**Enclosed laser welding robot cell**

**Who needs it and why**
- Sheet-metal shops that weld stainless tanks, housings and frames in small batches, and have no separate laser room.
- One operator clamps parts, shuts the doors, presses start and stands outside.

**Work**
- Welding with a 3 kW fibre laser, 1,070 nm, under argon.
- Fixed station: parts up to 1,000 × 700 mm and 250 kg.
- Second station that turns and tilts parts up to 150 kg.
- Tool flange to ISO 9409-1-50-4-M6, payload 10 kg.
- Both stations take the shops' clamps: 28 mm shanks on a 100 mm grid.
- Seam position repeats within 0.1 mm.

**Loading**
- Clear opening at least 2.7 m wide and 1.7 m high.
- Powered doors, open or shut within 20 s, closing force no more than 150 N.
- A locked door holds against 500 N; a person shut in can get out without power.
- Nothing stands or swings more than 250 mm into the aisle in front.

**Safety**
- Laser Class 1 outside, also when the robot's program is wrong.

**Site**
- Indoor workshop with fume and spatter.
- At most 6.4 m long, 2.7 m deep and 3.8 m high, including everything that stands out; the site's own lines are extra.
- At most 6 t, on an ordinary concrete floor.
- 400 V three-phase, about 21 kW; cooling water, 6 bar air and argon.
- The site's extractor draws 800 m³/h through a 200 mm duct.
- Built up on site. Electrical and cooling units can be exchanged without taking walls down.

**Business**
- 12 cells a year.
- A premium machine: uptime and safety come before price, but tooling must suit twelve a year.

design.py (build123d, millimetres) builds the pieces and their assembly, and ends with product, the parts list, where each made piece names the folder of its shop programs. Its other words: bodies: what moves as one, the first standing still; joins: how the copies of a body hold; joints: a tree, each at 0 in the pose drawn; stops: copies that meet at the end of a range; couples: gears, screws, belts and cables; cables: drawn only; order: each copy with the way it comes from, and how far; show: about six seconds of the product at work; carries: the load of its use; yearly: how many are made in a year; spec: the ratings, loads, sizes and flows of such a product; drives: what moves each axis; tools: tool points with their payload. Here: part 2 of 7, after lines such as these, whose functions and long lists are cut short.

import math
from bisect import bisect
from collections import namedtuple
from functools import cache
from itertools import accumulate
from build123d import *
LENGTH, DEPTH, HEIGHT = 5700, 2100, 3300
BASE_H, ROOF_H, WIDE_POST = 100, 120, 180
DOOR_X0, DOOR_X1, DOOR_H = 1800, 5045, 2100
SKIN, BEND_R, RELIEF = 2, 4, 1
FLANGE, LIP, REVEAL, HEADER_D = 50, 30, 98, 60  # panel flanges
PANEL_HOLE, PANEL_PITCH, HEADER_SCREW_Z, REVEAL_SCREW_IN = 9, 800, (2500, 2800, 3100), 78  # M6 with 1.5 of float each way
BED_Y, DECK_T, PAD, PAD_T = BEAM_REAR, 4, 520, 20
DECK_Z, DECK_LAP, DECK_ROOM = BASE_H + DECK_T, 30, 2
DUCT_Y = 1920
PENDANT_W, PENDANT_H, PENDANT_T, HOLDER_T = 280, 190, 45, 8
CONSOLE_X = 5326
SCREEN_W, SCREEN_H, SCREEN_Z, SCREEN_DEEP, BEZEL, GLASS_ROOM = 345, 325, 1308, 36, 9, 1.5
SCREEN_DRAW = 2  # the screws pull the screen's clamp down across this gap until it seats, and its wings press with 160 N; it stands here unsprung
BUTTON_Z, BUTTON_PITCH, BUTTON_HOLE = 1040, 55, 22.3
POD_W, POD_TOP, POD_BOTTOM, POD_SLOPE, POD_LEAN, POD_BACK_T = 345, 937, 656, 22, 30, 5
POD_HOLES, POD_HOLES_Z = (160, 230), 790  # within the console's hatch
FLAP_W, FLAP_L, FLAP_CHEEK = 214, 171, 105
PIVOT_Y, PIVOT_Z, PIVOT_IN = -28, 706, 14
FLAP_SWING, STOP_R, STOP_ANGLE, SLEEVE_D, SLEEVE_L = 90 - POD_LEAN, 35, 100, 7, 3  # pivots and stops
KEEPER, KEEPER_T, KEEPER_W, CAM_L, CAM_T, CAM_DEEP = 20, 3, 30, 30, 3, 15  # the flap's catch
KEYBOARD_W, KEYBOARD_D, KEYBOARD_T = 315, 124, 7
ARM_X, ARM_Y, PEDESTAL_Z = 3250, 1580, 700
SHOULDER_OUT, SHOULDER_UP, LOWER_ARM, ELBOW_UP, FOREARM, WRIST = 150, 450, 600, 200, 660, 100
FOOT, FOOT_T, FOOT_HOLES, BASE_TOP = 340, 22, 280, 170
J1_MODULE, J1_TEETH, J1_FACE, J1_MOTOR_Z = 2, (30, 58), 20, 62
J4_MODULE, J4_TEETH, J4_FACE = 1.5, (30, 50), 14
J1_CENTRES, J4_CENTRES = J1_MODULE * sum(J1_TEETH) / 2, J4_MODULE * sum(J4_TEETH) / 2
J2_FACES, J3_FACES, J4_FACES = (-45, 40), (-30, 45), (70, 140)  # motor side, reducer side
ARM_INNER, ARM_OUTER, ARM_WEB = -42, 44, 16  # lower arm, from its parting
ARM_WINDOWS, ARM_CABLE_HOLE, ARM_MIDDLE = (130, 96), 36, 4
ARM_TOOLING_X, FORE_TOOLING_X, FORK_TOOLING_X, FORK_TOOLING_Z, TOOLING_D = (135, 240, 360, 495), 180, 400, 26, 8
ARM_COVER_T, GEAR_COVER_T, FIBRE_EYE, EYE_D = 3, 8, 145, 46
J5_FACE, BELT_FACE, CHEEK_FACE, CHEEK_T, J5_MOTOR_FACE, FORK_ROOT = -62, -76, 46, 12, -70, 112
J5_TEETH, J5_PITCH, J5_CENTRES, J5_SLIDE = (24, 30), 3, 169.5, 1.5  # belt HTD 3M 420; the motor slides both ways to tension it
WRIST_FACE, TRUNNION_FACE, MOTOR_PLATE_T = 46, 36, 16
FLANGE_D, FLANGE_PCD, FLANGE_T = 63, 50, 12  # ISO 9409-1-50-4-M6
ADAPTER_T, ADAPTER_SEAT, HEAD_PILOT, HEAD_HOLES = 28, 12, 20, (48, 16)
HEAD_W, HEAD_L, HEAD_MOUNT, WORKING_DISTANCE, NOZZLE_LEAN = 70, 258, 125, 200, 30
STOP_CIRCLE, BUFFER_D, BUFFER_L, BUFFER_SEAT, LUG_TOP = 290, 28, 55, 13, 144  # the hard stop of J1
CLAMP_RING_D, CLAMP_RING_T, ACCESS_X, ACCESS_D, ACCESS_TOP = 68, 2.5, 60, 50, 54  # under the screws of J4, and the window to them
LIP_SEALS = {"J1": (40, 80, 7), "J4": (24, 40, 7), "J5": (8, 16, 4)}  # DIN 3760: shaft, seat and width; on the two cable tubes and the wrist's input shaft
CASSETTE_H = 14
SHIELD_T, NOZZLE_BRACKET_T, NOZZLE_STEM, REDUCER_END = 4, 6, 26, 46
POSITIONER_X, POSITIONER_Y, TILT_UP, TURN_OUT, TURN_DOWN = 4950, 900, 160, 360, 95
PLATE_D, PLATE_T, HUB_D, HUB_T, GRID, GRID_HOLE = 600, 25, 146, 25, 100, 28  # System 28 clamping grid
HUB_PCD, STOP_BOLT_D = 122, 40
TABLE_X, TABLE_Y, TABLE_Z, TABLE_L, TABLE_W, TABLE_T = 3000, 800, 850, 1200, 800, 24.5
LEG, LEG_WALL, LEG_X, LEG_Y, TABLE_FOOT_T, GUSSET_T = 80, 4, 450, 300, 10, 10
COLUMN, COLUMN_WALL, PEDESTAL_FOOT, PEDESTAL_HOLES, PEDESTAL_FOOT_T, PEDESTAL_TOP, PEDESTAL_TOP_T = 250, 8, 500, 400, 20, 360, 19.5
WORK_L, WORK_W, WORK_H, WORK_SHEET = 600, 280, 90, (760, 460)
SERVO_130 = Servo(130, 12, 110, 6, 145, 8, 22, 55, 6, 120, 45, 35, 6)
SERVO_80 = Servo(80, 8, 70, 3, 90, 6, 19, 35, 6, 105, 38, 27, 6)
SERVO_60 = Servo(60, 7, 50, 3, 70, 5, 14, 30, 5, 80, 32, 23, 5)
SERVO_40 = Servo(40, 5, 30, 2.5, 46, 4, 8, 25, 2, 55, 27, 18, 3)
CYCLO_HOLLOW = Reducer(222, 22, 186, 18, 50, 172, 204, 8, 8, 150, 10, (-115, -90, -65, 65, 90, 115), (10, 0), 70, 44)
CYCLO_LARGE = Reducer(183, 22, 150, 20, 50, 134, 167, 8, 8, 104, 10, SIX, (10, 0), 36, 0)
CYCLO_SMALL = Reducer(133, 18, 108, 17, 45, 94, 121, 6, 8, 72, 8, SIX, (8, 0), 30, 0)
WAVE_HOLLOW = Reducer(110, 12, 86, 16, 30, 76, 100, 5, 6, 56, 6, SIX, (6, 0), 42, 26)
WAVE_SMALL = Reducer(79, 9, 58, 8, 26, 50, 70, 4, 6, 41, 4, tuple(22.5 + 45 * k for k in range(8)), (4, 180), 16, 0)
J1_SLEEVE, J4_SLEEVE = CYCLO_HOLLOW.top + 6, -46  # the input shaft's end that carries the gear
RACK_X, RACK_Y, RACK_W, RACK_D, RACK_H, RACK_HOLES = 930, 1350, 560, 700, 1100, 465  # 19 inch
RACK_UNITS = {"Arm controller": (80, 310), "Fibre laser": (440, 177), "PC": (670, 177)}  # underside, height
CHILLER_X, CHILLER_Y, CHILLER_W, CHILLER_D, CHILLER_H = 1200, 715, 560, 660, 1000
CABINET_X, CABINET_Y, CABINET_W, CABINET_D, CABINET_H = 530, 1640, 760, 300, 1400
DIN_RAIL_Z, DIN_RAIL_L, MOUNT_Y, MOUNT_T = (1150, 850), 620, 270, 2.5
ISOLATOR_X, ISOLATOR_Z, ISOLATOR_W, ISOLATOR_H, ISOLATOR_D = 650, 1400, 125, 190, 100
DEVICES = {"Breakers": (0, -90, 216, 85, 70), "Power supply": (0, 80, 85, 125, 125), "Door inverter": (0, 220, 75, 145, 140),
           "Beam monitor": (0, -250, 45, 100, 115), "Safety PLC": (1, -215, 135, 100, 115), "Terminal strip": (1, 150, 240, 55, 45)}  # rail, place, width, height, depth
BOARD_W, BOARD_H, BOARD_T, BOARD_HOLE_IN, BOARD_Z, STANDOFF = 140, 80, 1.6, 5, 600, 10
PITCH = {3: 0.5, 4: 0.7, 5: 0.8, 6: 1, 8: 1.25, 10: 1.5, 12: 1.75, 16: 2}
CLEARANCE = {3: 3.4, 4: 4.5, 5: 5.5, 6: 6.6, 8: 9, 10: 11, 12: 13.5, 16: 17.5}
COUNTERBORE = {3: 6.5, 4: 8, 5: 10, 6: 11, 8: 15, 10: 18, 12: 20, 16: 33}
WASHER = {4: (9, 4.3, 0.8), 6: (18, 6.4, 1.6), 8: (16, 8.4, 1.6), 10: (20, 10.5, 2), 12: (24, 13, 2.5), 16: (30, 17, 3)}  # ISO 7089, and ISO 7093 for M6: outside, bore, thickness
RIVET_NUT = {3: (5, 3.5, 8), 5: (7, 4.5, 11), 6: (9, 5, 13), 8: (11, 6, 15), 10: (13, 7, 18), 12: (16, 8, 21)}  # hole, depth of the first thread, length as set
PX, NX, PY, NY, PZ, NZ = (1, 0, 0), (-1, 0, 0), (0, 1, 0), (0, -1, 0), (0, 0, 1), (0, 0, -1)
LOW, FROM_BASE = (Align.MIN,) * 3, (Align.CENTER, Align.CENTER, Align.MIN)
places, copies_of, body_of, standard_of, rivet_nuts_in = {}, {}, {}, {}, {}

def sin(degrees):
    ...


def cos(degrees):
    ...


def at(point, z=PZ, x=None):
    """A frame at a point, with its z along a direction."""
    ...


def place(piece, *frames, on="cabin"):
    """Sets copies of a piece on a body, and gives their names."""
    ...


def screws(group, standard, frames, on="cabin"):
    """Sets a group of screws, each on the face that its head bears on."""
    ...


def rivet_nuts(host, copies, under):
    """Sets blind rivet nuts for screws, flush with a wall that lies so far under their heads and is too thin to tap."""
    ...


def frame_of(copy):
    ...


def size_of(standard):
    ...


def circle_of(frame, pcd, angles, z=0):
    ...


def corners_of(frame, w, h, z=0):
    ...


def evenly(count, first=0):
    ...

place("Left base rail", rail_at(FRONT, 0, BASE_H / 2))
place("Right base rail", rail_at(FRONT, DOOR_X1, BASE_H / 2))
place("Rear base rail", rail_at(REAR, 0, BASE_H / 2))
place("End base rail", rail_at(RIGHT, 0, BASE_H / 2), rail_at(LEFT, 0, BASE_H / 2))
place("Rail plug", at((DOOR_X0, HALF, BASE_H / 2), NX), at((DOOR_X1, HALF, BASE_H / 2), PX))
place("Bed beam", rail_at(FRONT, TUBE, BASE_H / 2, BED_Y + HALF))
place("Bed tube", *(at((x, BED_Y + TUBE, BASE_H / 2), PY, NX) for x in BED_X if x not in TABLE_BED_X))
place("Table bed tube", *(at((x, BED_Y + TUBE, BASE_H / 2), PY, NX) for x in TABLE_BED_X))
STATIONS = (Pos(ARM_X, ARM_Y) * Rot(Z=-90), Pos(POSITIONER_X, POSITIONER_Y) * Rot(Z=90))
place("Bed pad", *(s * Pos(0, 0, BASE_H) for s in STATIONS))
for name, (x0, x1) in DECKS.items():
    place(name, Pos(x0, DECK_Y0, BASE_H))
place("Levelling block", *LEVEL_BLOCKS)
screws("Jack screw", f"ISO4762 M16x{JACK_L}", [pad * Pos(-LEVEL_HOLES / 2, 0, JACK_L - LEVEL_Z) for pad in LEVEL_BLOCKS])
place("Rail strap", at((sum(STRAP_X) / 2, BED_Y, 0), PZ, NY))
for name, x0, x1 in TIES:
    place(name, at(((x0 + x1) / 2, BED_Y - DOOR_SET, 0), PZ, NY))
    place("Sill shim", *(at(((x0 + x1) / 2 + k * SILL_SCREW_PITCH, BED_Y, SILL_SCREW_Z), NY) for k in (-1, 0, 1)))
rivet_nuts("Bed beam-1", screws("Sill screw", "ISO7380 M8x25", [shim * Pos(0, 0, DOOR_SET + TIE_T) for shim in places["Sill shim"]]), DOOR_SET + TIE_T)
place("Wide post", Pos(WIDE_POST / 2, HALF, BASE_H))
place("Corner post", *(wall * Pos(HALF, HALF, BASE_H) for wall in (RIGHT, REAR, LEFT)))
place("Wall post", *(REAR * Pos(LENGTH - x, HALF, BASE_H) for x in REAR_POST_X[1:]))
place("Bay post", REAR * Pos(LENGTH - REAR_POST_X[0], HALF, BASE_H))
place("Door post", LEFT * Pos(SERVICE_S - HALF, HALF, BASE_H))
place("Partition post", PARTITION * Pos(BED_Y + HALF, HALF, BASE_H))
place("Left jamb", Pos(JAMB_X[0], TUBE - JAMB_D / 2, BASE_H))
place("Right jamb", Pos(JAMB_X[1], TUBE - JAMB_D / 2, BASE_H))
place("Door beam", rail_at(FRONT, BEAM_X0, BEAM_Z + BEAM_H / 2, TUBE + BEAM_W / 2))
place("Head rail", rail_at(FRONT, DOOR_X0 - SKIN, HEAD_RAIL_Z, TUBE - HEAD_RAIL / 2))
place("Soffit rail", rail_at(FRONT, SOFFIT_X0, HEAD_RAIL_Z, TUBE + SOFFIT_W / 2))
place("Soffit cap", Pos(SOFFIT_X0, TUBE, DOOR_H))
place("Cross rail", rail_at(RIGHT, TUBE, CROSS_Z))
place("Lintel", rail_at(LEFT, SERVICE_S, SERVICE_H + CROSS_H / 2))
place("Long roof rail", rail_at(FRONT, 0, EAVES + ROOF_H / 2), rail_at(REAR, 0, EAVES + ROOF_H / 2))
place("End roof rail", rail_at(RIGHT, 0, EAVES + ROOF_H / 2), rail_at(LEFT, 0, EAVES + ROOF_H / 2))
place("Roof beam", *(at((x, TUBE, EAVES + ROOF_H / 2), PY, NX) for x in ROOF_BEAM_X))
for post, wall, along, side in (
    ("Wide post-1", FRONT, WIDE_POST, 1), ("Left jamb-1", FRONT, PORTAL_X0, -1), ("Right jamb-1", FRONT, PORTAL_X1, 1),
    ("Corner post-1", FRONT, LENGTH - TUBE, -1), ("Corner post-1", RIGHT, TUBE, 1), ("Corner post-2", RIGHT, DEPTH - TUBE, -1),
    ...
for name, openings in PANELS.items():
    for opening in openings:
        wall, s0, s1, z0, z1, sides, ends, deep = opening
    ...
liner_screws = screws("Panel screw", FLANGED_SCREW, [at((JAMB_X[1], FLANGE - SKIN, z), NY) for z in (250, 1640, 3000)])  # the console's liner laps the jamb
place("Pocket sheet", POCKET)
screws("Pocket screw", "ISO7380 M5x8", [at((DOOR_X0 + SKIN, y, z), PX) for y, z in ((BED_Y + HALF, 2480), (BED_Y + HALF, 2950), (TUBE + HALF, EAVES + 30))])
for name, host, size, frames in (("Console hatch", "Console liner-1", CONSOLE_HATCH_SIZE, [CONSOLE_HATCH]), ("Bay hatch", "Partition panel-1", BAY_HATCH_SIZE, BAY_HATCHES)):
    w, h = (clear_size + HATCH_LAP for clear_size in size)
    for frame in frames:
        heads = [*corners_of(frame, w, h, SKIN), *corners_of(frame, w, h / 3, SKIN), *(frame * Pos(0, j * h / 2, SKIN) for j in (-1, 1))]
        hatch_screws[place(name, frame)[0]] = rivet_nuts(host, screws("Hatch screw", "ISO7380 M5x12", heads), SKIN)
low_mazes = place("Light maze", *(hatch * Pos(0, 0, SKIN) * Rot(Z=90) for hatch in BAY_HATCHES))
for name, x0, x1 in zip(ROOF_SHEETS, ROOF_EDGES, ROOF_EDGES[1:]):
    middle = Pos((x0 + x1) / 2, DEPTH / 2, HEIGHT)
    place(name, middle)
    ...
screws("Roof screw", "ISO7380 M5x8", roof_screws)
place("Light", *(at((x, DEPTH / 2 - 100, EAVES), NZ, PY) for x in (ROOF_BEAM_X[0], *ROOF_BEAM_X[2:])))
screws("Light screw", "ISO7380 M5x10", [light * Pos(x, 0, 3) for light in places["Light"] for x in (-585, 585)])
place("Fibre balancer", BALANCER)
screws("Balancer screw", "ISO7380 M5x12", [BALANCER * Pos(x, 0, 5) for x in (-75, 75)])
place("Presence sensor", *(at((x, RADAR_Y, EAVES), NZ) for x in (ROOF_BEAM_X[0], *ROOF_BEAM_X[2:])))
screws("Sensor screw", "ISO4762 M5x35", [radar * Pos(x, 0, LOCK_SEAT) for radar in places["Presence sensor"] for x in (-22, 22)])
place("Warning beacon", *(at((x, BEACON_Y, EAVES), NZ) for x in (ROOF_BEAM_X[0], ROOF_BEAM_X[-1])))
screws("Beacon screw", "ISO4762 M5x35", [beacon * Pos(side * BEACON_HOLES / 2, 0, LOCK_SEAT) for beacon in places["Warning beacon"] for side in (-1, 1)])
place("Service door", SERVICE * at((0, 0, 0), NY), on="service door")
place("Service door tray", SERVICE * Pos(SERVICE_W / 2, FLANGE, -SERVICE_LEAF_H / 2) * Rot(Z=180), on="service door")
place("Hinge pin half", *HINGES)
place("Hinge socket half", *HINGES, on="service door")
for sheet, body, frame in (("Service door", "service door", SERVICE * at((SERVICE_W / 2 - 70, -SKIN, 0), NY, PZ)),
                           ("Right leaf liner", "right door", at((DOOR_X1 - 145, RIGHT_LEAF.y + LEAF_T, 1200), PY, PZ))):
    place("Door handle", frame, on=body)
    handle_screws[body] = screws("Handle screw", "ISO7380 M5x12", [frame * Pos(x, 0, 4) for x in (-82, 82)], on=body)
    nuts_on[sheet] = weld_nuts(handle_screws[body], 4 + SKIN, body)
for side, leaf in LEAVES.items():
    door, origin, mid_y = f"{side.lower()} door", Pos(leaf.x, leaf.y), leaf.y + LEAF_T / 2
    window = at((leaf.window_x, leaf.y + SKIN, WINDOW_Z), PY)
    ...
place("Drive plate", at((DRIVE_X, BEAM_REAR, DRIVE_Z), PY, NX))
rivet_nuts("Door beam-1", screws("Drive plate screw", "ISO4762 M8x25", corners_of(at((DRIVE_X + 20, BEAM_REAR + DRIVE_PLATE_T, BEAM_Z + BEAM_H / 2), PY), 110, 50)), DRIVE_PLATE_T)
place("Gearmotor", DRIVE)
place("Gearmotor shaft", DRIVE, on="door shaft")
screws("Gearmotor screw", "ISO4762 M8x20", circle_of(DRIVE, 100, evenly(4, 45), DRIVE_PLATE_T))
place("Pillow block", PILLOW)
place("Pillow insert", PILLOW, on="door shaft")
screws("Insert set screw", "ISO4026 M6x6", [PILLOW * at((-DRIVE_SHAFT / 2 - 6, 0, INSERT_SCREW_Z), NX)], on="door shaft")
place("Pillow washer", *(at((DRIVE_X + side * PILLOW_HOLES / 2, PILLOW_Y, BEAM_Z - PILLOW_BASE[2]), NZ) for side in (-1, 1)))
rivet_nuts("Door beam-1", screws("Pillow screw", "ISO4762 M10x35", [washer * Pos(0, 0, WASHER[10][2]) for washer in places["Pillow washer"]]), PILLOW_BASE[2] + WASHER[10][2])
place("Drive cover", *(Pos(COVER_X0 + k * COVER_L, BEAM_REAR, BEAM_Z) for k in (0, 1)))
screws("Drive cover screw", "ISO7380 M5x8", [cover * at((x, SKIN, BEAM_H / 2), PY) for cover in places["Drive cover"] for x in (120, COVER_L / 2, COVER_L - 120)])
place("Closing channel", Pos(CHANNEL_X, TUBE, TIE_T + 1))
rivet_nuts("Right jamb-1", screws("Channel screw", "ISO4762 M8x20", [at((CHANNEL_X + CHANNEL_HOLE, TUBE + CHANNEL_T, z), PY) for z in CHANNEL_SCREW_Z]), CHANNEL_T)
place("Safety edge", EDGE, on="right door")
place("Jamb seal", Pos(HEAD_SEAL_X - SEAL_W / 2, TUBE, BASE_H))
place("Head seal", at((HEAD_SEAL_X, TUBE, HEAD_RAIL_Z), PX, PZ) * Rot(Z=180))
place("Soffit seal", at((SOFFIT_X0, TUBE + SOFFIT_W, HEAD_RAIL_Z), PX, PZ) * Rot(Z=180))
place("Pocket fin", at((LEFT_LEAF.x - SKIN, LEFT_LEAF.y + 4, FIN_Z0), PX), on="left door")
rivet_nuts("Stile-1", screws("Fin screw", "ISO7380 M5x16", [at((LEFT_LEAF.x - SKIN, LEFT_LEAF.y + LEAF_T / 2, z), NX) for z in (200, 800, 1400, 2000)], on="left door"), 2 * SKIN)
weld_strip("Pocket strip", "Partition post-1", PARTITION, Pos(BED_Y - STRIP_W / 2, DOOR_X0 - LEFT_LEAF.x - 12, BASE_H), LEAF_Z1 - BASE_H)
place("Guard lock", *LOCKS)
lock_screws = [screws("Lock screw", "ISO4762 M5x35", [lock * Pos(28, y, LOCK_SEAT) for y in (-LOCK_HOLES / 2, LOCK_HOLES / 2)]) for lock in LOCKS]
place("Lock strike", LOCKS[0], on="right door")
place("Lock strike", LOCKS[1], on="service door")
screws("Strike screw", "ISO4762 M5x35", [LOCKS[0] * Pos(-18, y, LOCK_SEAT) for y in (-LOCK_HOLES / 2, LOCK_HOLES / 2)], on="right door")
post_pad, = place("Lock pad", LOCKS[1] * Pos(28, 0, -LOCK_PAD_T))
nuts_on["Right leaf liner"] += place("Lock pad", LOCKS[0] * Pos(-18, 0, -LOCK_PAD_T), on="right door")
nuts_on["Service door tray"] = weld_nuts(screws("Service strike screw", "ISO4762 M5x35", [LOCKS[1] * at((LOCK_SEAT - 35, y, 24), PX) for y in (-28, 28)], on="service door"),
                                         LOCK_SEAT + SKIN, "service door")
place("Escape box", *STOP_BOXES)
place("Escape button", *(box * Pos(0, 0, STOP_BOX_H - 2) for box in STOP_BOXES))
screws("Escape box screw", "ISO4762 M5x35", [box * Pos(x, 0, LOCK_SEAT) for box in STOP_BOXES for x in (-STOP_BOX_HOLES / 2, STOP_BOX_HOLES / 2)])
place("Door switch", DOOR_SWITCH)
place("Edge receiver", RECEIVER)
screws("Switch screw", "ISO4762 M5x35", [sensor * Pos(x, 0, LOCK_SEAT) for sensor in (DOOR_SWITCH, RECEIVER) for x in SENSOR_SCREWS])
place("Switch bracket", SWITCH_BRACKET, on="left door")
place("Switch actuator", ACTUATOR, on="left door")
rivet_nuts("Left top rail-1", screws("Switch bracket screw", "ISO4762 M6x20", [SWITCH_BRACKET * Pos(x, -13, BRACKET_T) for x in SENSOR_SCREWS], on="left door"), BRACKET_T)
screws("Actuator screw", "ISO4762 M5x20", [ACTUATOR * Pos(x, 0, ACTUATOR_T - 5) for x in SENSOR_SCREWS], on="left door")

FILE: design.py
# ---------------------------------------------------------------- console. In a device's frame z points at the operator.
SCREEN = at((CONSOLE_X, 0, SCREEN_Z), NY)
place("Touch panel", SCREEN)
place("Touch glass", SCREEN)
place("Touch gasket", SCREEN)
SCREEN_CLAMP = SCREEN * Pos(0, 0, -SCREEN_DEEP - SCREEN_DRAW - SKIN)
place("Screen clamp", SCREEN_CLAMP)
screws("Screen screw", "ISO7380 M4x10", corners_of(SCREEN_CLAMP * at((0, 0, 0), NZ), 100, 100))  # VESA 100
HEADS = ("Mode selector", "Start button", "Stop button", "Reset button", "Key selector", "Emergency stop")
BUTTONS = [at((CONSOLE_X + (k - 2.5) * BUTTON_PITCH, 0, BUTTON_Z), NY) for k in range(6)] + [at((DOOR_X0, 650, 1400), PX)]
for name, button in zip((*HEADS, "Emergency stop"), BUTTONS):
    place("Button holder", button)
    place(name, button)
    place("Ring nut", button * at((0, 0, -SKIN), NZ))
POD = Pos(CONSOLE_X, 0, 0)
PIVOT = at((CONSOLE_X, PIVOT_Y, PIVOT_Z), PZ)
POD_FACE = PIVOT * at((0, -PIVOT_IN * cos(POD_LEAN), -PIVOT_IN * sin(POD_LEAN)), (0, -cos(POD_LEAN), -sin(POD_LEAN)))
POD_DESK = POD * at((0, 0, POD_TOP), (0, -sin(POD_SLOPE), cos(POD_SLOPE)))
place("Pod shell", POD)
place("Pod side", *(POD * at((x, 0, 0), PX) for x in (-POD_W / 2, POD_W / 2 - SKIN)))
place("Pod back", POD * at((0, 0, 0), NY))
place("Pod ear", *(PIVOT * at((x, 0, 0), PX) for x in (-FLAP_W / 2 - 0.5 - POD_BACK_T, FLAP_W / 2 + 0.5)))
screws("Pod screw", "ISO7380 M5x8", corners_of(at((CONSOLE_X, SKIN, POD_HOLES_Z), PY), *POD_HOLES))
place("Mouse flap", PIVOT, on="mouse flap")
place("Mouse", PIVOT * Pos(20, -110, SKIN - PIVOT_IN) * Rot(Z=90), on="mouse flap")
STOP = (-STOP_R * cos(STOP_ANGLE), STOP_R * sin(STOP_ANGLE))
place("Flap sleeve", *(PIVOT * at((side * (FLAP_W / 2 + 0.5), y, z), (-side, 0, 0)) for side in (-1, 1) for y, z in ((0, 0), STOP)))
screws("Flap screw", "ISO7380 M5x8", [sleeve * Pos(0, 0, SLEEVE_L) for sleeve in places["Flap sleeve"]])
KEYBOARD = POD_DESK * Pos(0, -KEYBOARD_D / 2 - 12)
place("Keyboard", KEYBOARD)
place("Keys", KEYBOARD)
rivet_nuts("Pod shell-1", screws("Keyboard screw", "ISO7380 M3x12", corners_of(KEYBOARD, KEYBOARD_W - 12, KEYBOARD_D - 24, 4)), 4)
FLAP_LOCK = POD_FACE * Pos(0, FLAP_L + 15)
place("Flap lock", FLAP_LOCK)
place("Flap lock nut", FLAP_LOCK * at((0, 0, -SKIN), NZ))
CAM = FLAP_LOCK * at((0, 0, -CAM_DEEP), NZ)  # a quarter turn takes it under the keeper's lip, 12 deep and with 1 to spare
place("Flap lock plug", FLAP_LOCK, on="flap cam")
place("Flap cam", CAM, on="flap cam")
screws("Cam screw", "ISO7380 M4x8", [CAM * Pos(0, 0, CAM_T)], on="flap cam")
place("Flap keeper", PIVOT * at((0, KEEPER + 3 - FLAP_L, SKIN - PIVOT_IN + KEEPER), NZ, NY), on="mouse flap")

# ---------------------------------------------------------------- pedestals and table
COLUMN_Z = BASE_H + PAD_T + PEDESTAL_FOOT_T
COLUMN_L = PEDESTAL_Z - PEDESTAL_TOP_T - COLUMN_Z
DOWELS = ((-FOOT_HOLES / 2, -90), (FOOT_HOLES / 2, -90))
stand_bolts = []
for station in STATIONS:
    place("Pedestal foot", station * Pos(0, 0, BASE_H + PAD_T))
    place("Pedestal column", station * Pos(0, 0, COLUMN_Z))
    place("Pedestal top", station * Pos(0, 0, PEDESTAL_Z))
    place("Gusset", *(station * Rot(Z=a) * at((COLUMN / 2, GUSSET_T / 2, COLUMN_Z), NY) for a in evenly(4)))
    screws("Pedestal bolt", "ISO4762 M16x40", corners_of(station, PEDESTAL_HOLES, PEDESTAL_HOLES, COLUMN_Z + WASHER[16][2]))
    place("Pedestal washer", *corners_of(station, PEDESTAL_HOLES, PEDESTAL_HOLES, COLUMN_Z))
    stand_bolts.append(screws("Stand bolt", "ISO4762 M16x40", corners_of(station, FOOT_HOLES, FOOT_HOLES, PEDESTAL_Z + FOOT_T)))
    place("Foot dowel", *(station * Pos(x, y, PEDESTAL_Z - 10) for x, y in DOWELS))
TABLE = Pos(TABLE_X, TABLE_Y)
LEG_Z = DECK_Z + TABLE_FOOT_T
place("Table top", TABLE * Pos(0, 0, TABLE_Z - TABLE_T))
place("Table foot", *corners_of(TABLE, 2 * LEG_X, 2 * LEG_Y, DECK_Z))
place("Table leg", *corners_of(TABLE, 2 * LEG_X, 2 * LEG_Y, LEG_Z))
place("Long apron", *(TABLE * at((LEG / 2 - LEG_X, y, TABLE_Z - TABLE_T - LEG / 2), PX, PY) for y in (-LEG_Y, LEG_Y)))
place("Short apron", *(TABLE * at((x, LEG / 2 - LEG_Y, TABLE_Z - TABLE_T - LEG / 2), PY, NX) for x in (-LEG_X, LEG_X)))
for k, foot in enumerate(places["Table foot"]):
    rivet_nuts(f"Table bed tube-{k // 2 + 1}", screws("Table bolt", "ISO4762 M12x35", [foot * Pos(0, y, TABLE_FOOT_T) for y in (-68, 68)]), TABLE_FOOT_T + DECK_T)
place("Workpiece", TABLE * Pos(0, 0, TABLE_Z))
place("Table clamp", *(TABLE * at((x, side * 250, TABLE_Z), PZ, (0, -side, 0)) for x in (-200, 200) for side in (-1, 1)))
STOP_X, STOP_Y = ((size + STOP_BOLT_D) / 2 for size in WORK_SHEET)
place("Stop bolt", *(TABLE * Pos(x, y, TABLE_Z) for x, y in ((-3 * GRID, STOP_Y), (3 * GRID, STOP_Y), (-STOP_X, GRID / 2))))  # they locate the work

# ---------------------------------------------------------------- arm. Each reducer's frame lies on its mounting face, z toward the output.
ARM = STATIONS[0] * Pos(0, 0, PEDESTAL_Z)
J1 = ARM * Pos(0, 0, BASE_TOP)
TURRET = J1 * Pos(0, 0, CYCLO_HOLLOW.top)
SHOULDER = (SHOULDER_OUT, SHOULDER_UP - BASE_TOP - CYCLO_HOLLOW.top)  # x and z in the turret
J2 = TURRET * at((SHOULDER[0], J2_FACES[1], SHOULDER[1]), PY, PZ)
UPPER = J2 * Pos(0, 0, CYCLO_LARGE.top - ARM_INNER)
ELBOW = ARM * Pos(SHOULDER_OUT, 0, SHOULDER_UP + LOWER_ARM)
J3 = ELBOW * at((0, J3_FACES[1], 0), PY, PZ)
J4 = ELBOW * at((J4_FACES[1], 0, ELBOW_UP), PX, PZ)
FORE = ELBOW * Pos(J4_FACES[1] + WAVE_HOLLOW.top, 0, ELBOW_UP)
FORE_L = FOREARM - J4_FACES[1] - WAVE_HOLLOW.top
J5_MOTOR_X = FORE_L - J5_CENTRES
J5 = FORE * at((FORE_L, J5_FACE, 0), PY, PX)
HAND = FORE * Pos(FORE_L, 0, 0) * Rot(Y=90)
J6 = HAND * at((WRIST_FACE + MOTOR_PLATE_T, 0, 0), PX, PZ)
TOOL = HAND * at((WRIST, 0, 0), PX, PZ)
STAND = STATIONS[1] * Pos(0, 0, PEDESTAL_Z)
TILT = STAND * at((0, FOOT / 2, TILT_UP), PY, PZ)
SWING = STAND * Pos(0, FOOT / 2 + CYCLO_LARGE.top, TILT_UP)
TURN = SWING * Pos(0, TURN_OUT, -TURN_DOWN)
J2_GAP, J3_GAP = J2_FACES[1] - J2_FACES[0], J3_FACES[1] - J3_FACES[0]  # motor's face to reducer's
J1_MOTOR = TURRET * at((-J1_CENTRES, 0, J1_MOTOR_Z), NZ, NX)
J4_MOTOR = ELBOW * at((J4_FACES[0] - GEAR_COVER_T, 0, ELBOW_UP + J4_CENTRES), PX, PY)
J5_MOTOR = FORE * at((J5_MOTOR_X, J5_MOTOR_FACE, 0), NY, PX)

# case_on carries the reducer's case and out_on its output. web: what the output screws clamp. lengths: of the case, output and motor screws.
Drive = namedtuple("Drive", "frame reducer servo motor case_on out_on motor_on input_on web lengths")
DRIVES = {
    "J1": Drive(J1, CYCLO_HOLLOW, SERVO_130, J1_MOTOR, "cabin", "turret", "turret", "J1 gear", 35, (35, 50, 25)),
    "J2": Drive(J2, CYCLO_LARGE, SERVO_130, J2 * Pos(0, 0, -J2_GAP) * Rot(Z=-90), "turret", "lower arm", "turret", "J2 rotor", ARM_WEB + WASHER[10][2], (35, 35, 25)),
    "J3": Drive(J3, CYCLO_SMALL, SERVO_80, J3 * Pos(0, 0, -J3_GAP) * Rot(Z=-90), "elbow", "lower arm", "elbow", "J3 rotor", ARM_WEB + WASHER[8][2], (30, 30, 20)),
    "J4": Drive(J4, WAVE_HOLLOW, SERVO_60, J4_MOTOR, "elbow", "forearm", "elbow", "J4 gear", 12 + CLAMP_RING_T, (20, 25, 14)),
    "J5": Drive(J5, WAVE_SMALL, SERVO_40, J5_MOTOR, "forearm", "wrist", "forearm", "J5 pulley", 9, (16, 16, 16)),
    "J6": Drive(J6, WAVE_SMALL, SERVO_40, J6 * Pos(0, 0, -MOTOR_PLATE_T) * Rot(Z=-90), "wrist", "flange", "wrist", "J6 rotor", 7, (35, 14, 12)),
    "Tilt": Drive(TILT, CYCLO_LARGE, SERVO_130, TILT * Pos(0, 0, -J2_GAP) * Rot(Z=90), "cabin", "swing arm", "cabin", "Tilt rotor", 26, (35, 40, 25)),
    "Turn": Drive(TURN, CYCLO_SMALL, SERVO_80, TURN * Pos(0, 0, -J3_GAP) * Rot(Z=-90), "swing arm", "work plate", "swing arm", "Turn rotor", 16, (30, 30, 20)),
}
COAXIAL = {"J2": J2_GAP, "J3": J3_GAP, "J6": MOTOR_PLATE_T, "Tilt": J2_GAP, "Turn": J3_GAP}
DRAWN_OUT = ("J2", "J3", "Tilt", "Turn")  # their input gears are screwed to the motor's shaft on the bench, and come out with the motor after its four screws
INPUT_WEB = 8
INPUTS = {"J1": J1 * Rot(Z=180 / J1_TEETH[1]), "J4": J4, "J5": J5, **{axis: DRIVES[axis].motor * Pos(0, 0, gap) for axis, gap in COAXIAL.items()}}
for axis, drive in DRIVES.items():
    gear, servo = drive.reducer, drive.servo
    place(f"{axis} reducer case", drive.frame, on=drive.case_on)
    place(f"{axis} reducer output", drive.frame, on=drive.out_on)
    place(f"{axis} reducer input", INPUTS[axis], on=drive.input_on)
    place(f"{axis} O-ring", drive.frame * Pos(0, 0, -gear.spigot / 2), on=drive.case_on)
    for part in ("motor", "brake", "encoder"):
        place(f"{axis} {part}", drive.motor, on=drive.motor_on)
    place(f"{axis} rotor", drive.motor, on=f"{axis} rotor")
    screws(f"{axis} case screw", f"ISO4762 M{gear.case_screw}x{drive.lengths[0]}", circle_of(drive.frame, gear.case_pcd, evenly(gear.case_count), gear.flange), on=drive.case_on)
    screws(f"{axis} output screw", f"ISO4762 M{gear.out_screw}x{drive.lengths[1]}", circle_of(drive.frame, gear.out_pcd, gear.out_angles, gear.top + drive.web), on=drive.out_on)
    heads = behind_flange = circle_of(drive.motor * at((0, 0, -servo.plate), NZ), servo.pcd, evenly(4, 45))
    if axis == "J5":  # slackened from the belt's side; the motor's flutes keep the square nuts from turning
        heads = circle_of(drive.motor, servo.pcd, evenly(4, 45), J5_MOTOR_FACE - BELT_FACE + WASHER[servo.screw][2])
        place("Square nut", *(frame * Rot(Z=45) for frame in behind_flange), on=drive.motor_on)
    screws(f"{axis} motor screw", f"ISO4762 M{servo.screw}x{drive.lengths[2]}", heads, on=drive.motor_on)
    if axis in COAXIAL:
        screws(f"{axis} input screw", f"ISO4762 M{servo.tip}x{20 if servo.tip > 3 else 14}", [drive.motor * Pos(0, 0, servo.reach + INPUT_WEB)], on=f"{axis} rotor")

WASHERS = {"J2 output": 10, "J3 output": 8, "J5 motor": 4}  # where a head would sink into aluminium
for name, d in WASHERS.items():
    place(f"{name} washer", *(frame * Pos(0, 0, -WASHER[d][2]) for frame in places[f"{name} screw"]), on=body_of[copies_of[f"{name} screw"][0]])

# Grease goes in by one port of a gear room and out by the other. Axis: the casting, its radius outside and inside, the place along the axis, and the two angles.
PORTS = {"J1": ("Turret", 128, 63, 68, (-25, 25)), "J2": ("Turret", 105, 51, -J2_FACES[1], (-30, 110)), "J3": ("Elbow housing", 78, 31, -J3_FACES[1], (-70, 170)),
         "J4": ("Elbow housing", 64, 41, -50, (-100, 100)), "Tilt": ("Tilt stand", 105, 51, -J2_GAP / 2, (0, 80)), "Turn": ("Swing arm", 78, 30, -J3_GAP / 2, (20, 160))}
# At an axis's zero a reamed hole in each of its two links lies in one plane, and the two pins of the mastering gauge go in. Axis: angle; piece, radius and place of each hole.
MARKS = {"J1": (90, ("Arm base", 121, -12), ("Turret", 128, 65)), "J2": (90, ("Turret", 104, -10), ("Lower arm", 100, 92)),
         "J3": (-90, ("Elbow housing", 77, -10), ("Lower arm", 82, 87)), "J4": (90, ("Elbow housing", 64, -10), ("Forearm", 52, 45)),
         "J5": (0, ("Forearm", 46.5, -7), ("Wrist housing", 38.5, 62)), "J6": (180, ("Wrist housing", 40, -36), ("Tool flange", FLANGE_D / 2, 32)),
         "Tilt": (45, ("Tilt stand", 104, -12), ("Swing arm", 85, 60)), "Turn": (70, ("Swing arm", 78, -12), ("Plate hub", HUB_D / 2, 57))}


def radial(axis, angle, r, z):
    return DRIVES[axis].frame * Rot(Z=angle) * at((r, 0, z), PX)


ports_in, marks_in = {}, {}
for axis, (piece, outside, inside, z, angles) in PORTS.items():
    mouths = [radial(axis, angle, outside, z) for angle in angles]
    ports_in.setdefault(piece, []).extend((mouth, outside - inside + 3) for mouth in mouths)
    place("Grease plug", *(mouth * Pos(0, 0, -1) for mouth in mouths), on=DRIVES[axis].motor_on)
for axis, (angle, *holes) in MARKS.items():
    for piece, r, z in holes:
        marks_in.setdefault(piece, []).append(radial(axis, angle, r, z))
# Each lip seal is pressed into the casting that closes its grease room, its lip toward the reducer. The strain wave sets of J5 and J6 are packed with grease for life.
SEAL_FLOORS = {"J1": (0, 0, BASE_TOP - CYCLO_HOLLOW.spigot - 1 - LIP_SEALS["J1"][2]), "J4": (LIP_SEALS["J4"][2], 0, 0), "J5": (FORE_L, J5_FACE - WAVE_SMALL.spigot - 0.5 - LIP_SEALS["J5"][2], 0)}
place("J1 tube seal", ARM * Pos(SEAL_FLOORS["J1"]))
place("J4 tube seal", FORE * at(SEAL_FLOORS["J4"], NX), on="forearm")
place("J5 shaft seal", FORE * at(SEAL_FLOORS["J5"], PY), on="forearm")

place("Arm base", ARM)
# The two buffers meet at 169 degrees either way, 2 past the range of J1. J2 and J3 are bounded by the controller's safety-rated limits.
for frame, body in ((ARM * Pos(STOP_CIRCLE / 2, 0, LUG_TOP), "cabin"), (TURRET * at((-STOP_CIRCLE / 2, 0, BUFFER_SEAT), NZ), "turret")):
    place("Stop buffer", frame, on=body)
    screws("Buffer screw", "ISO4762 M16x80", [frame * Pos(0, 0, BUFFER_L)], on=body)
SOCKET_AT = (-157, 0, 80)
SOCKET = ARM * at(SOCKET_AT, NX, PY)
place("Base socket", SOCKET)
screws("Socket screw", "ISO4762 M5x14", corners_of(SOCKET, 64, 48, 5))
place("Turret", TURRET, on="turret")
J1_GEAR, J1_PINION = INPUTS["J1"] * Pos(0, 0, J1_SLEEVE), J1_MOTOR * at((0, 0, SERVO_130.reach), NZ)
place("J1 gear", J1_GEAR, on="J1 gear")
screws("J1 gear screw", "ISO4762 M5x30", circle_of(J1_GEAR, 57, evenly(6), J1_FACE), on="J1 gear")
place("J1 pinion", J1_PINION, on="J1 rotor")
screws("J1 set screw", "ISO4026 M6x10", [J1_PINION * at((-SERVO_130.shaft / 2 - 10, 0, J1_FACE + 10), NX)], on="J1 rotor")
place("J1 cable tube", TURRET * Pos(0, 0, J1_MOTOR_Z), on="turret")
place("Lower arm", UPPER, on="lower arm")
for name, x, window in zip(("Shoulder cover", "Elbow cover"), (0, LOWER_ARM), ARM_WINDOWS):
    place(name, UPPER * Pos(x, 0, ARM_OUTER), on="lower arm")
    screws(f"{name} screw", "ISO7380 M5x10", circle_of(UPPER * Pos(x, 0, ARM_OUTER + ARM_COVER_T), window + 18, evenly(4, 45)), on="lower arm")
place("Arm grommet", *(UPPER * Pos(x, 0, ARM_OUTER + ARM_COVER_T) for x in (0, LOWER_ARM)), on="lower arm")
place("Hole plug", *(UPPER * at((x, ARM_MIDDLE, side * 35.5), (0, 0, side)) for x in ARM_TOOLING_X for side in (-1, 1)), on="lower arm")
place("Hole plug", FORE * at((FORE_TOOLING_X, 44, 0), PY), FORE * at((FORE_TOOLING_X, -54, 0), NY), on="forearm")
place("Hole plug", *(FORE * at((FORK_TOOLING_X, J5_FACE + 2, side * FORK_TOOLING_Z), PY) for side in (-1, 1)), on="forearm")  # they keep spatter from the wrist's belt
place("Elbow housing", ELBOW, on="elbow")
GEAR_COVER = ELBOW * at((J4_FACES[0], 0, ELBOW_UP), NX, PZ)
J4_GEAR, J4_PINION = INPUTS["J4"] * at((0, 0, J4_SLEEVE), NZ), J4_MOTOR * at((0, 0, GEAR_COVER_T + J4_FACES[1] + J4_SLEEVE - J4_FACES[0]), NZ)
place("Gear cover", GEAR_COVER, on="elbow")
GEAR_COVER_PCD = 104
screws("Gear cover screw", "ISO4762 M5x16", circle_of(GEAR_COVER, GEAR_COVER_PCD, (-135, -75, 75, 135), GEAR_COVER_T), on="elbow")
# Two dowels hold the centres of the gears: one in a reamed hole of the cover, the other in a slot that points at it.
place("Cover dowel", *circle_of(GEAR_COVER, GEAR_COVER_PCD, (-105, 105), -5), on="elbow")
place("Eye grommet", GEAR_COVER * Pos(FIBRE_EYE, 0, GEAR_COVER_T), on="elbow")
place("J4 gear", J4_GEAR, on="J4 gear")
screws("J4 gear screw", "ISO4762 M4x20", circle_of(J4_GEAR, 34, evenly(4), J4_FACE), on="J4 gear")
place("J4 pinion", J4_PINION, on="J4 rotor")
screws("J4 set screw", "ISO4026 M4x6", [J4_PINION * at((-SERVO_60.shaft / 2 - 6, 0, J4_FACE + 5), NX)], on="J4 rotor")
place("J4 cable tube", GEAR_COVER * Pos(0, 0, GEAR_COVER_T), on="elbow")
place("Forearm", FORE, on="forearm")
place("Core plug", FORE * at((FORE_L - FORK_ROOT, 0, 0), PX), on="forearm")
place("Access plug", FORE * Pos(ACCESS_X, 0, ACCESS_TOP), on="forearm")
place("Clamp ring", J4 * Pos(0, 0, WAVE_HOLLOW.top + DRIVES["J4"].web - CLAMP_RING_T), on="forearm")
J5_BELT_Y = BELT_FACE - 13.5
J5_PULLEYS = [FORE * at((x, J5_BELT_Y, 0), NY, PX) for x in (J5_MOTOR_X, FORE_L)]
for name, frame, shaft, carrier in zip(("Motor pulley", "Wrist pulley"), J5_PULLEYS, (SERVO_40.shaft, SERVO_40.shaft), ("J5 rotor", "J5 pulley")):
    place(name, frame, on=carrier)
    screws("J5 set screw", "ISO4026 M3x4", [frame * at((-shaft / 2 - 4, 0, -8.5), NX)], on=carrier)
place("Wrist belt", J5_PULLEYS[0], on="forearm")
J5_SHAFT_END = J5_BELT_Y - 5.5 - J5_FACE
place("Wrist key", J5 * Pos(0, 0, J5_SHAFT_END + 2), on="J5 pulley")  # it goes in when the shaft has passed its seal
CHEEK = FORE * at((FORE_L, CHEEK_FACE, 0), PY, NX)
place("Wrist cheek", CHEEK, on="forearm")
screws("Cheek screw", "ISO4762 M5x14", [CHEEK * Pos(x, y, CHEEK_T - 6) for x in (128, 208) for y in (-22, 22)], on="forearm")
WRIST_COVERS = [FORE * at((FORE_L, BELT_FACE, 0), NY, NX), CHEEK * Pos(0, 0, CHEEK_T)]
COVER_SCREWS, WRIST_COVER_H = ((60, -25), (60, 25), (205, 0)), 25
place("Wrist cover", *WRIST_COVERS, on="forearm")

screws("Wrist cover screw", "ISO4762 M4x20", [cover * Pos(x, y, 13) for cover in WRIST_COVERS for x, y in COVER_SCREWS], on="forearm")
place("Wrist housing", HAND, on="wrist")
place("Motor plate", J6 * Pos(0, 0, -MOTOR_PLATE_T), on="wrist")
TRUNNION = HAND * at((0, TRUNNION_FACE, 0), PY)
place("Trunnion", TRUNNION, on="wrist")
place("Cable bush", TRUNNION * Pos(0, 0, CHEEK_FACE - TRUNNION_FACE + 8), on="wrist")
screws("Trunnion screw", "ISO4762 M4x12", circle_of(TRUNNION, 60, (-150, -30, 30, 150), 5), on="wrist")
CASSETTE = CHEEK * Pos(0, 0, CHEEK_T)  # a coil of flat cable in it takes up the swing of J5 for the leads of J6
place("Cable cassette", CASSETTE, on="forearm")
place("Cassette hub", CASSETTE, on="wrist")
screws("Cassette screw", "ISO4762 M4x20", [CASSETTE * Pos(34, y, CASSETTE_H) for y in (-9, 9)], on="forearm")
place("Bearing inner ring", CHEEK, on="wrist")
place("Bearing outer ring", CHEEK, on="forearm")
place("Tool flange", TOOL, on="flange")
# One dowel is pressed into the flange and one into the head; each stands in a slot of the adapter.
place("Flange dowel", TOOL * Pos(FLANGE_PCD / 2, 0, -5), TOOL * Pos(0, FLANGE_PCD / 2, ADAPTER_T - 5), on="flange")
place("Head adapter", TOOL, on="flange")
screws("Adapter screw", "ISO4762 M6x20", circle_of(TOOL, FLANGE_PCD, evenly(4, 45), ADAPTER_SEAT), on="flange")
# The head lies across the flange, so that its fibre leaves sideways and stays clear of the forearm. The beam runs along its z, and its y faces the adapter.
HEAD = TOOL * at((0, -HEAD_MOUNT, ADAPTER_T + HEAD_W / 2), PY, PX)
FOCAL = HEAD_L + WORKING_DISTANCE
for name in ("Welding head", "Cover glass drawer", "Fibre plug"):
    place(name, HEAD, on="flange")
screws("Head screw", "ISO4762 M5x70", corners_of(TOOL, *HEAD_HOLES, ADAPTER_T + HEAD_W - 10), on="flange")
place("Spatter shield", HEAD, on="flange")
screws("Shield screw", "ISO7380 M4x10", [HEAD * at((x, HEAD_W / 2 + SHIELD_T, HEAD_L - 14), PY) for x in (-15, 15)], on="flange")
NOZZLE_L = 110  # seat to focus
NOZZLE = HEAD * at((-NOZZLE_L * sin(NOZZLE_LEAN), 0, FOCAL - NOZZLE_L * cos(NOZZLE_LEAN)), (sin(NOZZLE_LEAN), 0, cos(NOZZLE_LEAN)), PY)
place("Nozzle bracket", HEAD, on="flange")
screws("Nozzle bracket screw", "ISO7380 M4x12", [HEAD * at((-HEAD_W / 2 - NOZZLE_BRACKET_T, y, HEAD_L - 14), NX) for y in (-12, 12)], on="flange")
place("Gas nozzle", NOZZLE, on="flange")
place("Hose reducer", NOZZLE, on="flange")
screws("Nozzle screw", "ISO4762 M3x10", [NOZZLE * Pos(x, 0, 4) for x in (-12, 12)], on="flange")

place("Tilt stand", STAND)
place("Swing arm", SWING, on="swing arm")
HUB = TURN * Pos(0, 0, CYCLO_SMALL.top)
place("Plate hub", HUB, on="work plate")
place("Work plate", HUB * Pos(0, 0, HUB_T), on="work plate")
screws("Plate screw", "ISO4762 M8x30", circle_of(HUB, HUB_PCD, evenly(4), HUB_T + PLATE_T - 9), on="work plate")
place("Plate dowel", *circle_of(HUB, HUB_PCD, (45,), HUB_T - 10), on="work plate")
PINS = {"Cover dowel": (6, 12), "Plate dowel": (10, 20)}  # pressed into a blind hole, and free in a reamed one that goes through

# ---------------------------------------------------------------- equipment. Each unit faces -y of its frame.
RACK = Pos(RACK_X, RACK_Y, DECK_Z) * Rot(Z=-90)
CHILLER = Pos(CHILLER_X, CHILLER_Y, DECK_Z) * Rot(Z=-90)
CABINET = Pos(CABINET_X, CABINET_Y, DECK_Z)
place("Rack", RACK)
place("Chiller", CHILLER)
place("Cabinet", CABINET)
for middle, w, deep in ((RACK * Pos(0, RACK_D / 2), RACK_W, RACK_D), (CHILLER, CHILLER_W, CHILLER_D), (CABINET * Pos(0, CABINET_D / 2), CABINET_W, CABINET_D)):
    rivet_nuts("Bay deck-1", screws("Equipment screw", "ISO4762 M8x20", corners_of(middle, w + 40, deep - 100, 4)), 4)
EARTH = Pos(990, 1960, DECK_Z)  # the frame's own earth point, masked from paint
place("Earth lug", EARTH)
rivet_nuts("Bay deck-1", screws("Earth screw", "ISO4762 M6x16", [EARTH * Pos(0, 0, 1)]), 1)
for name, (z, high) in RACK_UNITS.items():
    place(name, RACK * Pos(0, 0, z))
    screws("Rack screw", "ISO7380 M6x16", corners_of(RACK * at((0, -3, z + high / 2), NY), RACK_HOLES, high - 75))
MOUNT = CABINET * at((0, MOUNT_Y, 0), NY)
place("Mounting plate", MOUNT)
screws("Mounting screw", "ISO4762 M8x16", corners_of(MOUNT * Pos(0, 850), 660, 880, MOUNT_T))
place("DIN rail", *(MOUNT * Pos(0, z, MOUNT_T) for z in DIN_RAIL_Z))
rivet_nuts("Mounting plate-1", screws("Rail screw", "ISO7380 M5x12", [rail * Pos(x, 0, 1) for rail in places["DIN rail"] for x in (-300, 300)]), 1)
for name, (rail, x, *_) in DEVICES.items():
    place(name, places["DIN rail"][rail] * Pos(x, 0, 7.5))
place("Contactor", *(places["DIN rail"][1] * Pos(x, 0, 7.5) for x in (-100, -40)))
BOARD = MOUNT * Pos(0, BOARD_Z, STANDOFF)
place("Interlock board", BOARD)
place("Standoff", *corners_of(BOARD, BOARD_W - 2 * BOARD_HOLE_IN, BOARD_H - 2 * BOARD_HOLE_IN, -STANDOFF))
screws("Board screw", "ISO7380 M3x6", corners_of(BOARD, BOARD_W - 2 * BOARD_HOLE_IN, BOARD_H - 2 * BOARD_HOLE_IN, BOARD_T))
place("Cabinet door", CABINET)
screws("Cabinet door screw", "ISO7380 M6x12", corners_of(CABINET * at((0, -2, CABINET_H / 2 + 50), NY), CABINET_W - 30, CABINET_H - 300))
GAS_PANEL = at((DOOR_X0, 1250, 1500), PX)
place("Gas panel", GAS_PANEL)
screws("Gas panel screw", "ISO7380 M5x10", corners_of(GAS_PANEL * at((0, 0, -SKIN), NZ), 270, 170))
PENDANT = at((DOOR_X0, 900, 1300), PX)
for name in ("Pendant holder", "Teach pendant"):
    place(name, PENDANT)
place("Pendant stop", PENDANT * Pos(PENDANT_W / 2 - 30, PENDANT_H / 2 - 30, HOLDER_T + PENDANT_T - 2))
screws("Holder screw", "ISO7380 M5x8", corners_of(PENDANT * at((0, -20, -SKIN), NZ), 160, 100))
ISOLATOR = at((ISOLATOR_X, DEPTH, ISOLATOR_Z), PY, NX)
place("Main switch", ISOLATOR)
place("Main switch handle", ISOLATOR * Pos(0, 0, ISOLATOR_D))
screws("Main switch screw", "ISO7380 M5x10", corners_of(ISOLATOR * at((0, 0, -SKIN), NZ), ISOLATOR_W - 30, ISOLATOR_H - 30))
DUCT_L = 1150
place("Floor duct", *(Pos(x, DUCT_Y, DECK_Z) for x in (2400, 4100)))
screws("Duct screw", "ISO7380 M4x8", [s for duct in places["Floor duct"] for s in corners_of(duct, DUCT_L - 330, 116, SKIN)])
GROMMET_HOLE, LOOM_HOLE, WATER_X, PENDANT_PASS = 60, 120, 1400, (1130, 1250)
PASSES = {"Partition panel": [at((DOOR_X0, DUCT_Y, 150), PX), at((DOOR_X0, 1780, 2750), PX), at((DOOR_X0, 1250, 1750), PX), at((DOOR_X0, 600, 2600), PX),
                              at((DOOR_X0, *PENDANT_PASS), PX)],
          "Bay panel": [at((x, DEPTH, 300), PY) for x in (CABINET_X, WATER_X)], "Console liner": [at((CONSOLE_X + 60, FLANGE, 1750), PY)]}
CABINET_INLET, CABINET_OUTLETS = at((0, CABINET_D, 196), PY), (at((CABINET_W / 2, 220, 250), PX), at((250, 150, CABINET_H), PZ))
place("Grommet", *(frame for frames in PASSES.values() for frame in frames), CABINET * CABINET_INLET)
place("Loom grommet", *(CABINET * frame for frame in CABINET_OUTLETS))

# ================================================================ features that many pieces share
def outline(*points, corner=0):
    with BuildSketch() as sketch:
        Polygon(*points, align=None)
        if corner:
            fillet(sketch.vertices(), corner)
    return sketch.sketch


def oblong(w, h, corner=0, middle=(0, 0)):
    with BuildSketch() as sketch:
        with Locations(middle):
            RectangleRounded(w, h, corner) if corner else Rectangle(w, h)
    return sketch.sketch


def disc(d, middle=(0, 0)):
    with BuildSketch() as sketch:
        with Locations(middle):
            Circle(d / 2)
    return sketch.sketch


def lobes(*circles):
    """Circles (x, radius) on the x axis, joined by their tangents."""
    with BuildSketch() as sketch:
        for x, r in circles:
            with Locations((x, 0)):
                Circle(r)
        for (x0, r0), (x1, r1) in zip(circles, circles[1:]):
            s = (r0 - r1) / (x1 - x0)
            c = math.sqrt(1 - s * s)
            Polygon((x0 + r0 * s, -r0 * c), (x1 + r1 * s, -r1 * c), (x1 + r1 * s, r1 * c), (x0 + r0 * s, r0 * c), align=None)
    return sketch.sketch


def slot(d, play):
    """A slot in which a pin of d can move so far either way along x."""
    return lobes((-play, d / 2), (play, d / 2))


def strip(points, t=SKIN, r=BEND_R):
    """The section of a bent sheet. The points run along one face, and the metal lies to their left."""
    points = [Vector(*p) for p in points]
    ways = [(b - a).normalized() for a, b in zip(points, points[1:])]
    lefts = [Vector(-way.Y, way.X) for way in ways]
    edges = [Edge.make_line(points[k], points[k] + lefts[k] * t) for k in (0, -1)]
    for offset in (0, t):
        last = points[0] + lefts[0] * offset
        for corner, before, after, n0, n1 in zip(points[1:], ways, ways[1:], lefts, lefts[1:]):
            turn = math.atan2(before.cross(after).Z, before.dot(after))
            radius = r + t if turn > 0 else -r
            centre = corner - before * abs(radius * math.tan(turn / 2)) + n0 * radius
            arc = [centre - n * (radius - offset) for n in (n0, (n0 + n1).normalized(), n1)]
            edges += [Edge.make_line(last, arc[0]), Edge.make_three_point_arc(*arc)]
            last = arc[2]
        edges.append(Edge.make_line(last, points[-1] + lefts[-1] * offset))
    return Face(Wire.combine(edges)[0])


def turn(*profile, mode=Mode.ADD):
    """Revolves (radius, z) points about z."""
    revolve(Plane.XZ * outline(*profile), Axis.Z, mode=mode)


def block(x, y, z, mode=Mode.ADD):
    """A box between pairs of coordinates."""
    with Locations((x[0], y[0], z[0])):
        Box(x[1] - x[0], y[1] - y[0], z[1] - z[0], align=LOW, mode=mode)


def rod(d, z0, z1, *frames, mode=Mode.ADD):
    """A cylinder along the z of each frame."""
    with Locations(*(frame * Pos(0, 0, z0) for frame in frames or [Pos()])):
        Cylinder(d / 2, z1 - z0, align=FROM_BASE, mode=mode)


def bore(d, z0, z1, *frames):
    rod(d, z0, z1, *frames, mode=Mode.SUBTRACT)


def seen_from(piece, frames):
    """Frames of the product in the coordinates of a piece, for all its copies."""
    found = {}
    for origin in places[piece]:
        for frame in frames:
            local = origin.inverse() * frame
            found.setdefault(tuple(round(v, 2) + 0.0 for point in (local, local * Pos(0, 0, 1)) for v in point.position), local)
    return list(found.values())


def passing(part, piece, group):
    """The screws of a group whose shanks reach a piece."""
    box, length = part.bounding_box(optimal=False), size_of(standard_of[group])[1]
    limits = list(zip(box.min, box.max))

    def meets(frame):
        ends = list(zip((frame * Pos(0, 0, -0.5)).position, (frame * Pos(0, 0, 0.5 - length)).position))
        return all(min(pair) < high and max(pair) > low for pair, (low, high) in zip(ends, limits))

    return [frame for frame in seen_from(piece, places[group]) if meets(frame)]


def clear(builder, piece, *groups, sunk=0, further=0):
    """Clearance holes for screws, counterbored so far above their seats if sunk, and so much further than their tips."""
    for group in groups:
        d, length = size_of(standard_of[group])
        if frames := passing(builder.part, piece, group):
            bore(CLEARANCE[d], -length - further, 0, *frames)
            if sunk:
                bore(COUNTERBORE[d], 0, sunk, *frames)


def slots(builder, piece, group, way, play, sunk=0):
    """Like clear, but the piece can be set by play either way."""
    d, length = size_of(standard_of[group])
    for frame in passing(builder.part, piece, group):
        seat = Plane(frame.position, x_dir=way, z_dir=Plane(frame).z_dir)
        extrude(seat * slot(CLEARANCE[d], play), length, dir=-seat.z_dir, mode=Mode.SUBTRACT)
        if sunk:
            extrude(seat * slot(COUNTERBORE[d], play), sunk, dir=seat.z_dir, mode=Mode.SUBTRACT)


def tap(builder, piece, *groups, further=0):
    """Tapped holes for screws: the thread runs 2 pitches past the tip, and the tapping drill 2 more."""
    for group in groups:
        d, length = size_of(standard_of[group])
        thread, core = length + 2 * PITCH[d] + further, (d - PITCH[d]) / 2
        if frames := passing(builder.part, piece, group):
            bore(d, -thread, 0, *frames)
            bore(2 * core, -thread - 2 * PITCH[d], 0, *frames)


def loose_holes(builder, piece, groups=("Panel screw", "Corner screw")):
    """Wide holes for the panels' flanged screws."""
    for group in groups:
        if frames := passing(builder.part, piece, group):
            bore(PANEL_HOLE, -size_of(standard_of[group])[1], 0, *frames)


def hatch_openings(piece, frames, size):
    for frame in seen_from(piece, frames):
        extrude(frame * oblong(*size, 10), SKIN, dir=-Plane(frame).z_dir, mode=Mode.SUBTRACT)


def rivet_nut_holes(piece):
    for host, nuts in rivet_nuts_in.items():
        for nut in nuts * (host.rpartition("-")[0] == piece):
            hole, _, length = RIVET_NUT[int(nut.rpartition("-")[0].split(" M")[1])]
            bore(hole, -length, 0, frame_of(host).inverse() * frame_of(nut))


def tube(piece, w, h, wall, length, *tapped, mitres=(0, 0)):
    """A cold-formed hollow section along z. A mitre's long side is -x."""
    with BuildPart() as part:
        with BuildSketch():
            RectangleRounded(w, h, 2 * wall)
            RectangleRounded(w - 2 * wall, h - 2 * wall, wall, mode=Mode.SUBTRACT)
        extrude(amount=length)
        if mitres[0]:
            split(bisect_by=Plane((0, 0, w / 2), z_dir=(-1, 0, 1)))
        if mitres[1]:
            split(bisect_by=Plane((0, 0, length - w / 2), z_dir=(-1, 0, -1)))
        tap(part, piece, *tapped)
        rivet_nut_holes(piece)
    return part.part


def angle_bar(leg, t, length):
    """Its legs lie along x and z."""
    with BuildPart() as part:
        extrude(Plane.XZ * outline((0, 0), (leg, 0), (leg, t), (t, t), (t, leg), (0, leg)), length / 2, both=True)
    return part.part


def tray(w, h, left=FLANGE, right=FLANGE, bottom=FLANGE, top=FLANGE, lips=(False, False)):
    """A sheet in x and z whose edges are folded to +y, each so deep, with lips turned in at its sides. Where two folds meet, the corner is relieved."""
    notch = BEND_R + SKIN + RELIEF
    z0, z1 = (notch, h - notch) if top else (0, h)
    section = [*[(LIP, left)] * lips[0], (0, left), (0, 0), (w, 0), (w, right), *[(w - LIP, right)] * lips[1]]
    with BuildPart() as part:
        extrude(Plane.XY.offset(z0) * strip(section), z1 - z0, dir=PZ)
        if top:
            extrude(Plane.YZ.offset(notch) * strip([(top, h), (0, h), (0, 0), (bottom, 0)]), w - 2 * notch, dir=PX)
    return part.part


def hat(length, w, h, brim):
    """A top-hat section along x, its brims on z = 0."""
    half = w / 2 - SKIN
    with BuildPart() as part:
        extrude(Plane.YZ.offset(-length / 2) * strip([(-w / 2 - brim, 0), (-half, 0), (-half, h - SKIN), (half, h - SKIN), (half, 0), (w / 2 + brim, 0)]), length, dir=PX)
    return part.part


def plate(piece, sketch, t, cleared=(), tapped=(), holes=(), z=0):
    """A flat piece with its screw holes and further (diameter, x, y) holes."""
    with BuildPart() as part:
        extrude(Plane.XY.offset(z) * sketch, t, dir=PZ)
        for d, x, y in holes:
            bore(d, z, z + t, Pos(x, y))
        clear(part, piece, *cleared)
        tap(part, piece, *tapped, further=t)
        rivet_nut_holes(piece)
    return part.part


def window_of(outer, inner, corner=4):
    with BuildSketch() as sketch:
        RectangleRounded(*outer, corner)
        RectangleRounded(*inner, corner / 2, mode=Mode.SUBTRACT)
    return sketch.sketch


# ---------------------------------------------------------------- lofted links
def cross_section(x, y0, y1, z0, z1, n, slope):
    """The outline across X at x. n: 2 an ellipse, 3 full, 6 nearly square. Both halves lean in from z = 0 by slope, the draft."""
    y, half, edges = (y0 + y1) / 2, (y1 - y0) / 2, []
    for high in (z1, z0):
        lean = min(slope * abs(high), 0.6 * half)
        turns = [k * math.pi / 400 for k in range(401)]
        rise = [abs(math.sin(t)) ** (2 / n) if 0 < k < 400 else 0 for k, t in enumerate(turns)]
        fine = [Vector(x, y + (half - lean * r) * math.copysign(abs(math.cos(t)) ** (2 / n), math.cos(t)), high * r) for t, r in zip(turns, rise)]
        run = [0, *accumulate((b - a).length for a, b in zip(fine, fine[1:]))]
        spots = [(bisect(run, s := run[-1] * k / 12) - 1, s) for k in range(1, 12)]
        points = [fine[0], *(fine[i] + (fine[i + 1] - fine[i]) * ((s - run[i]) / (run[i + 1] - run[i])) for i, s in spots), fine[-1]]
        ways = [Vector(0, -lean, way * high).normalized() * (run[-1] / 12) for way in (1, -1)]
        edges.append(Edge.make_spline(points, ways, parameters=list(range(13)), scale=False))
    return Wire(edges)
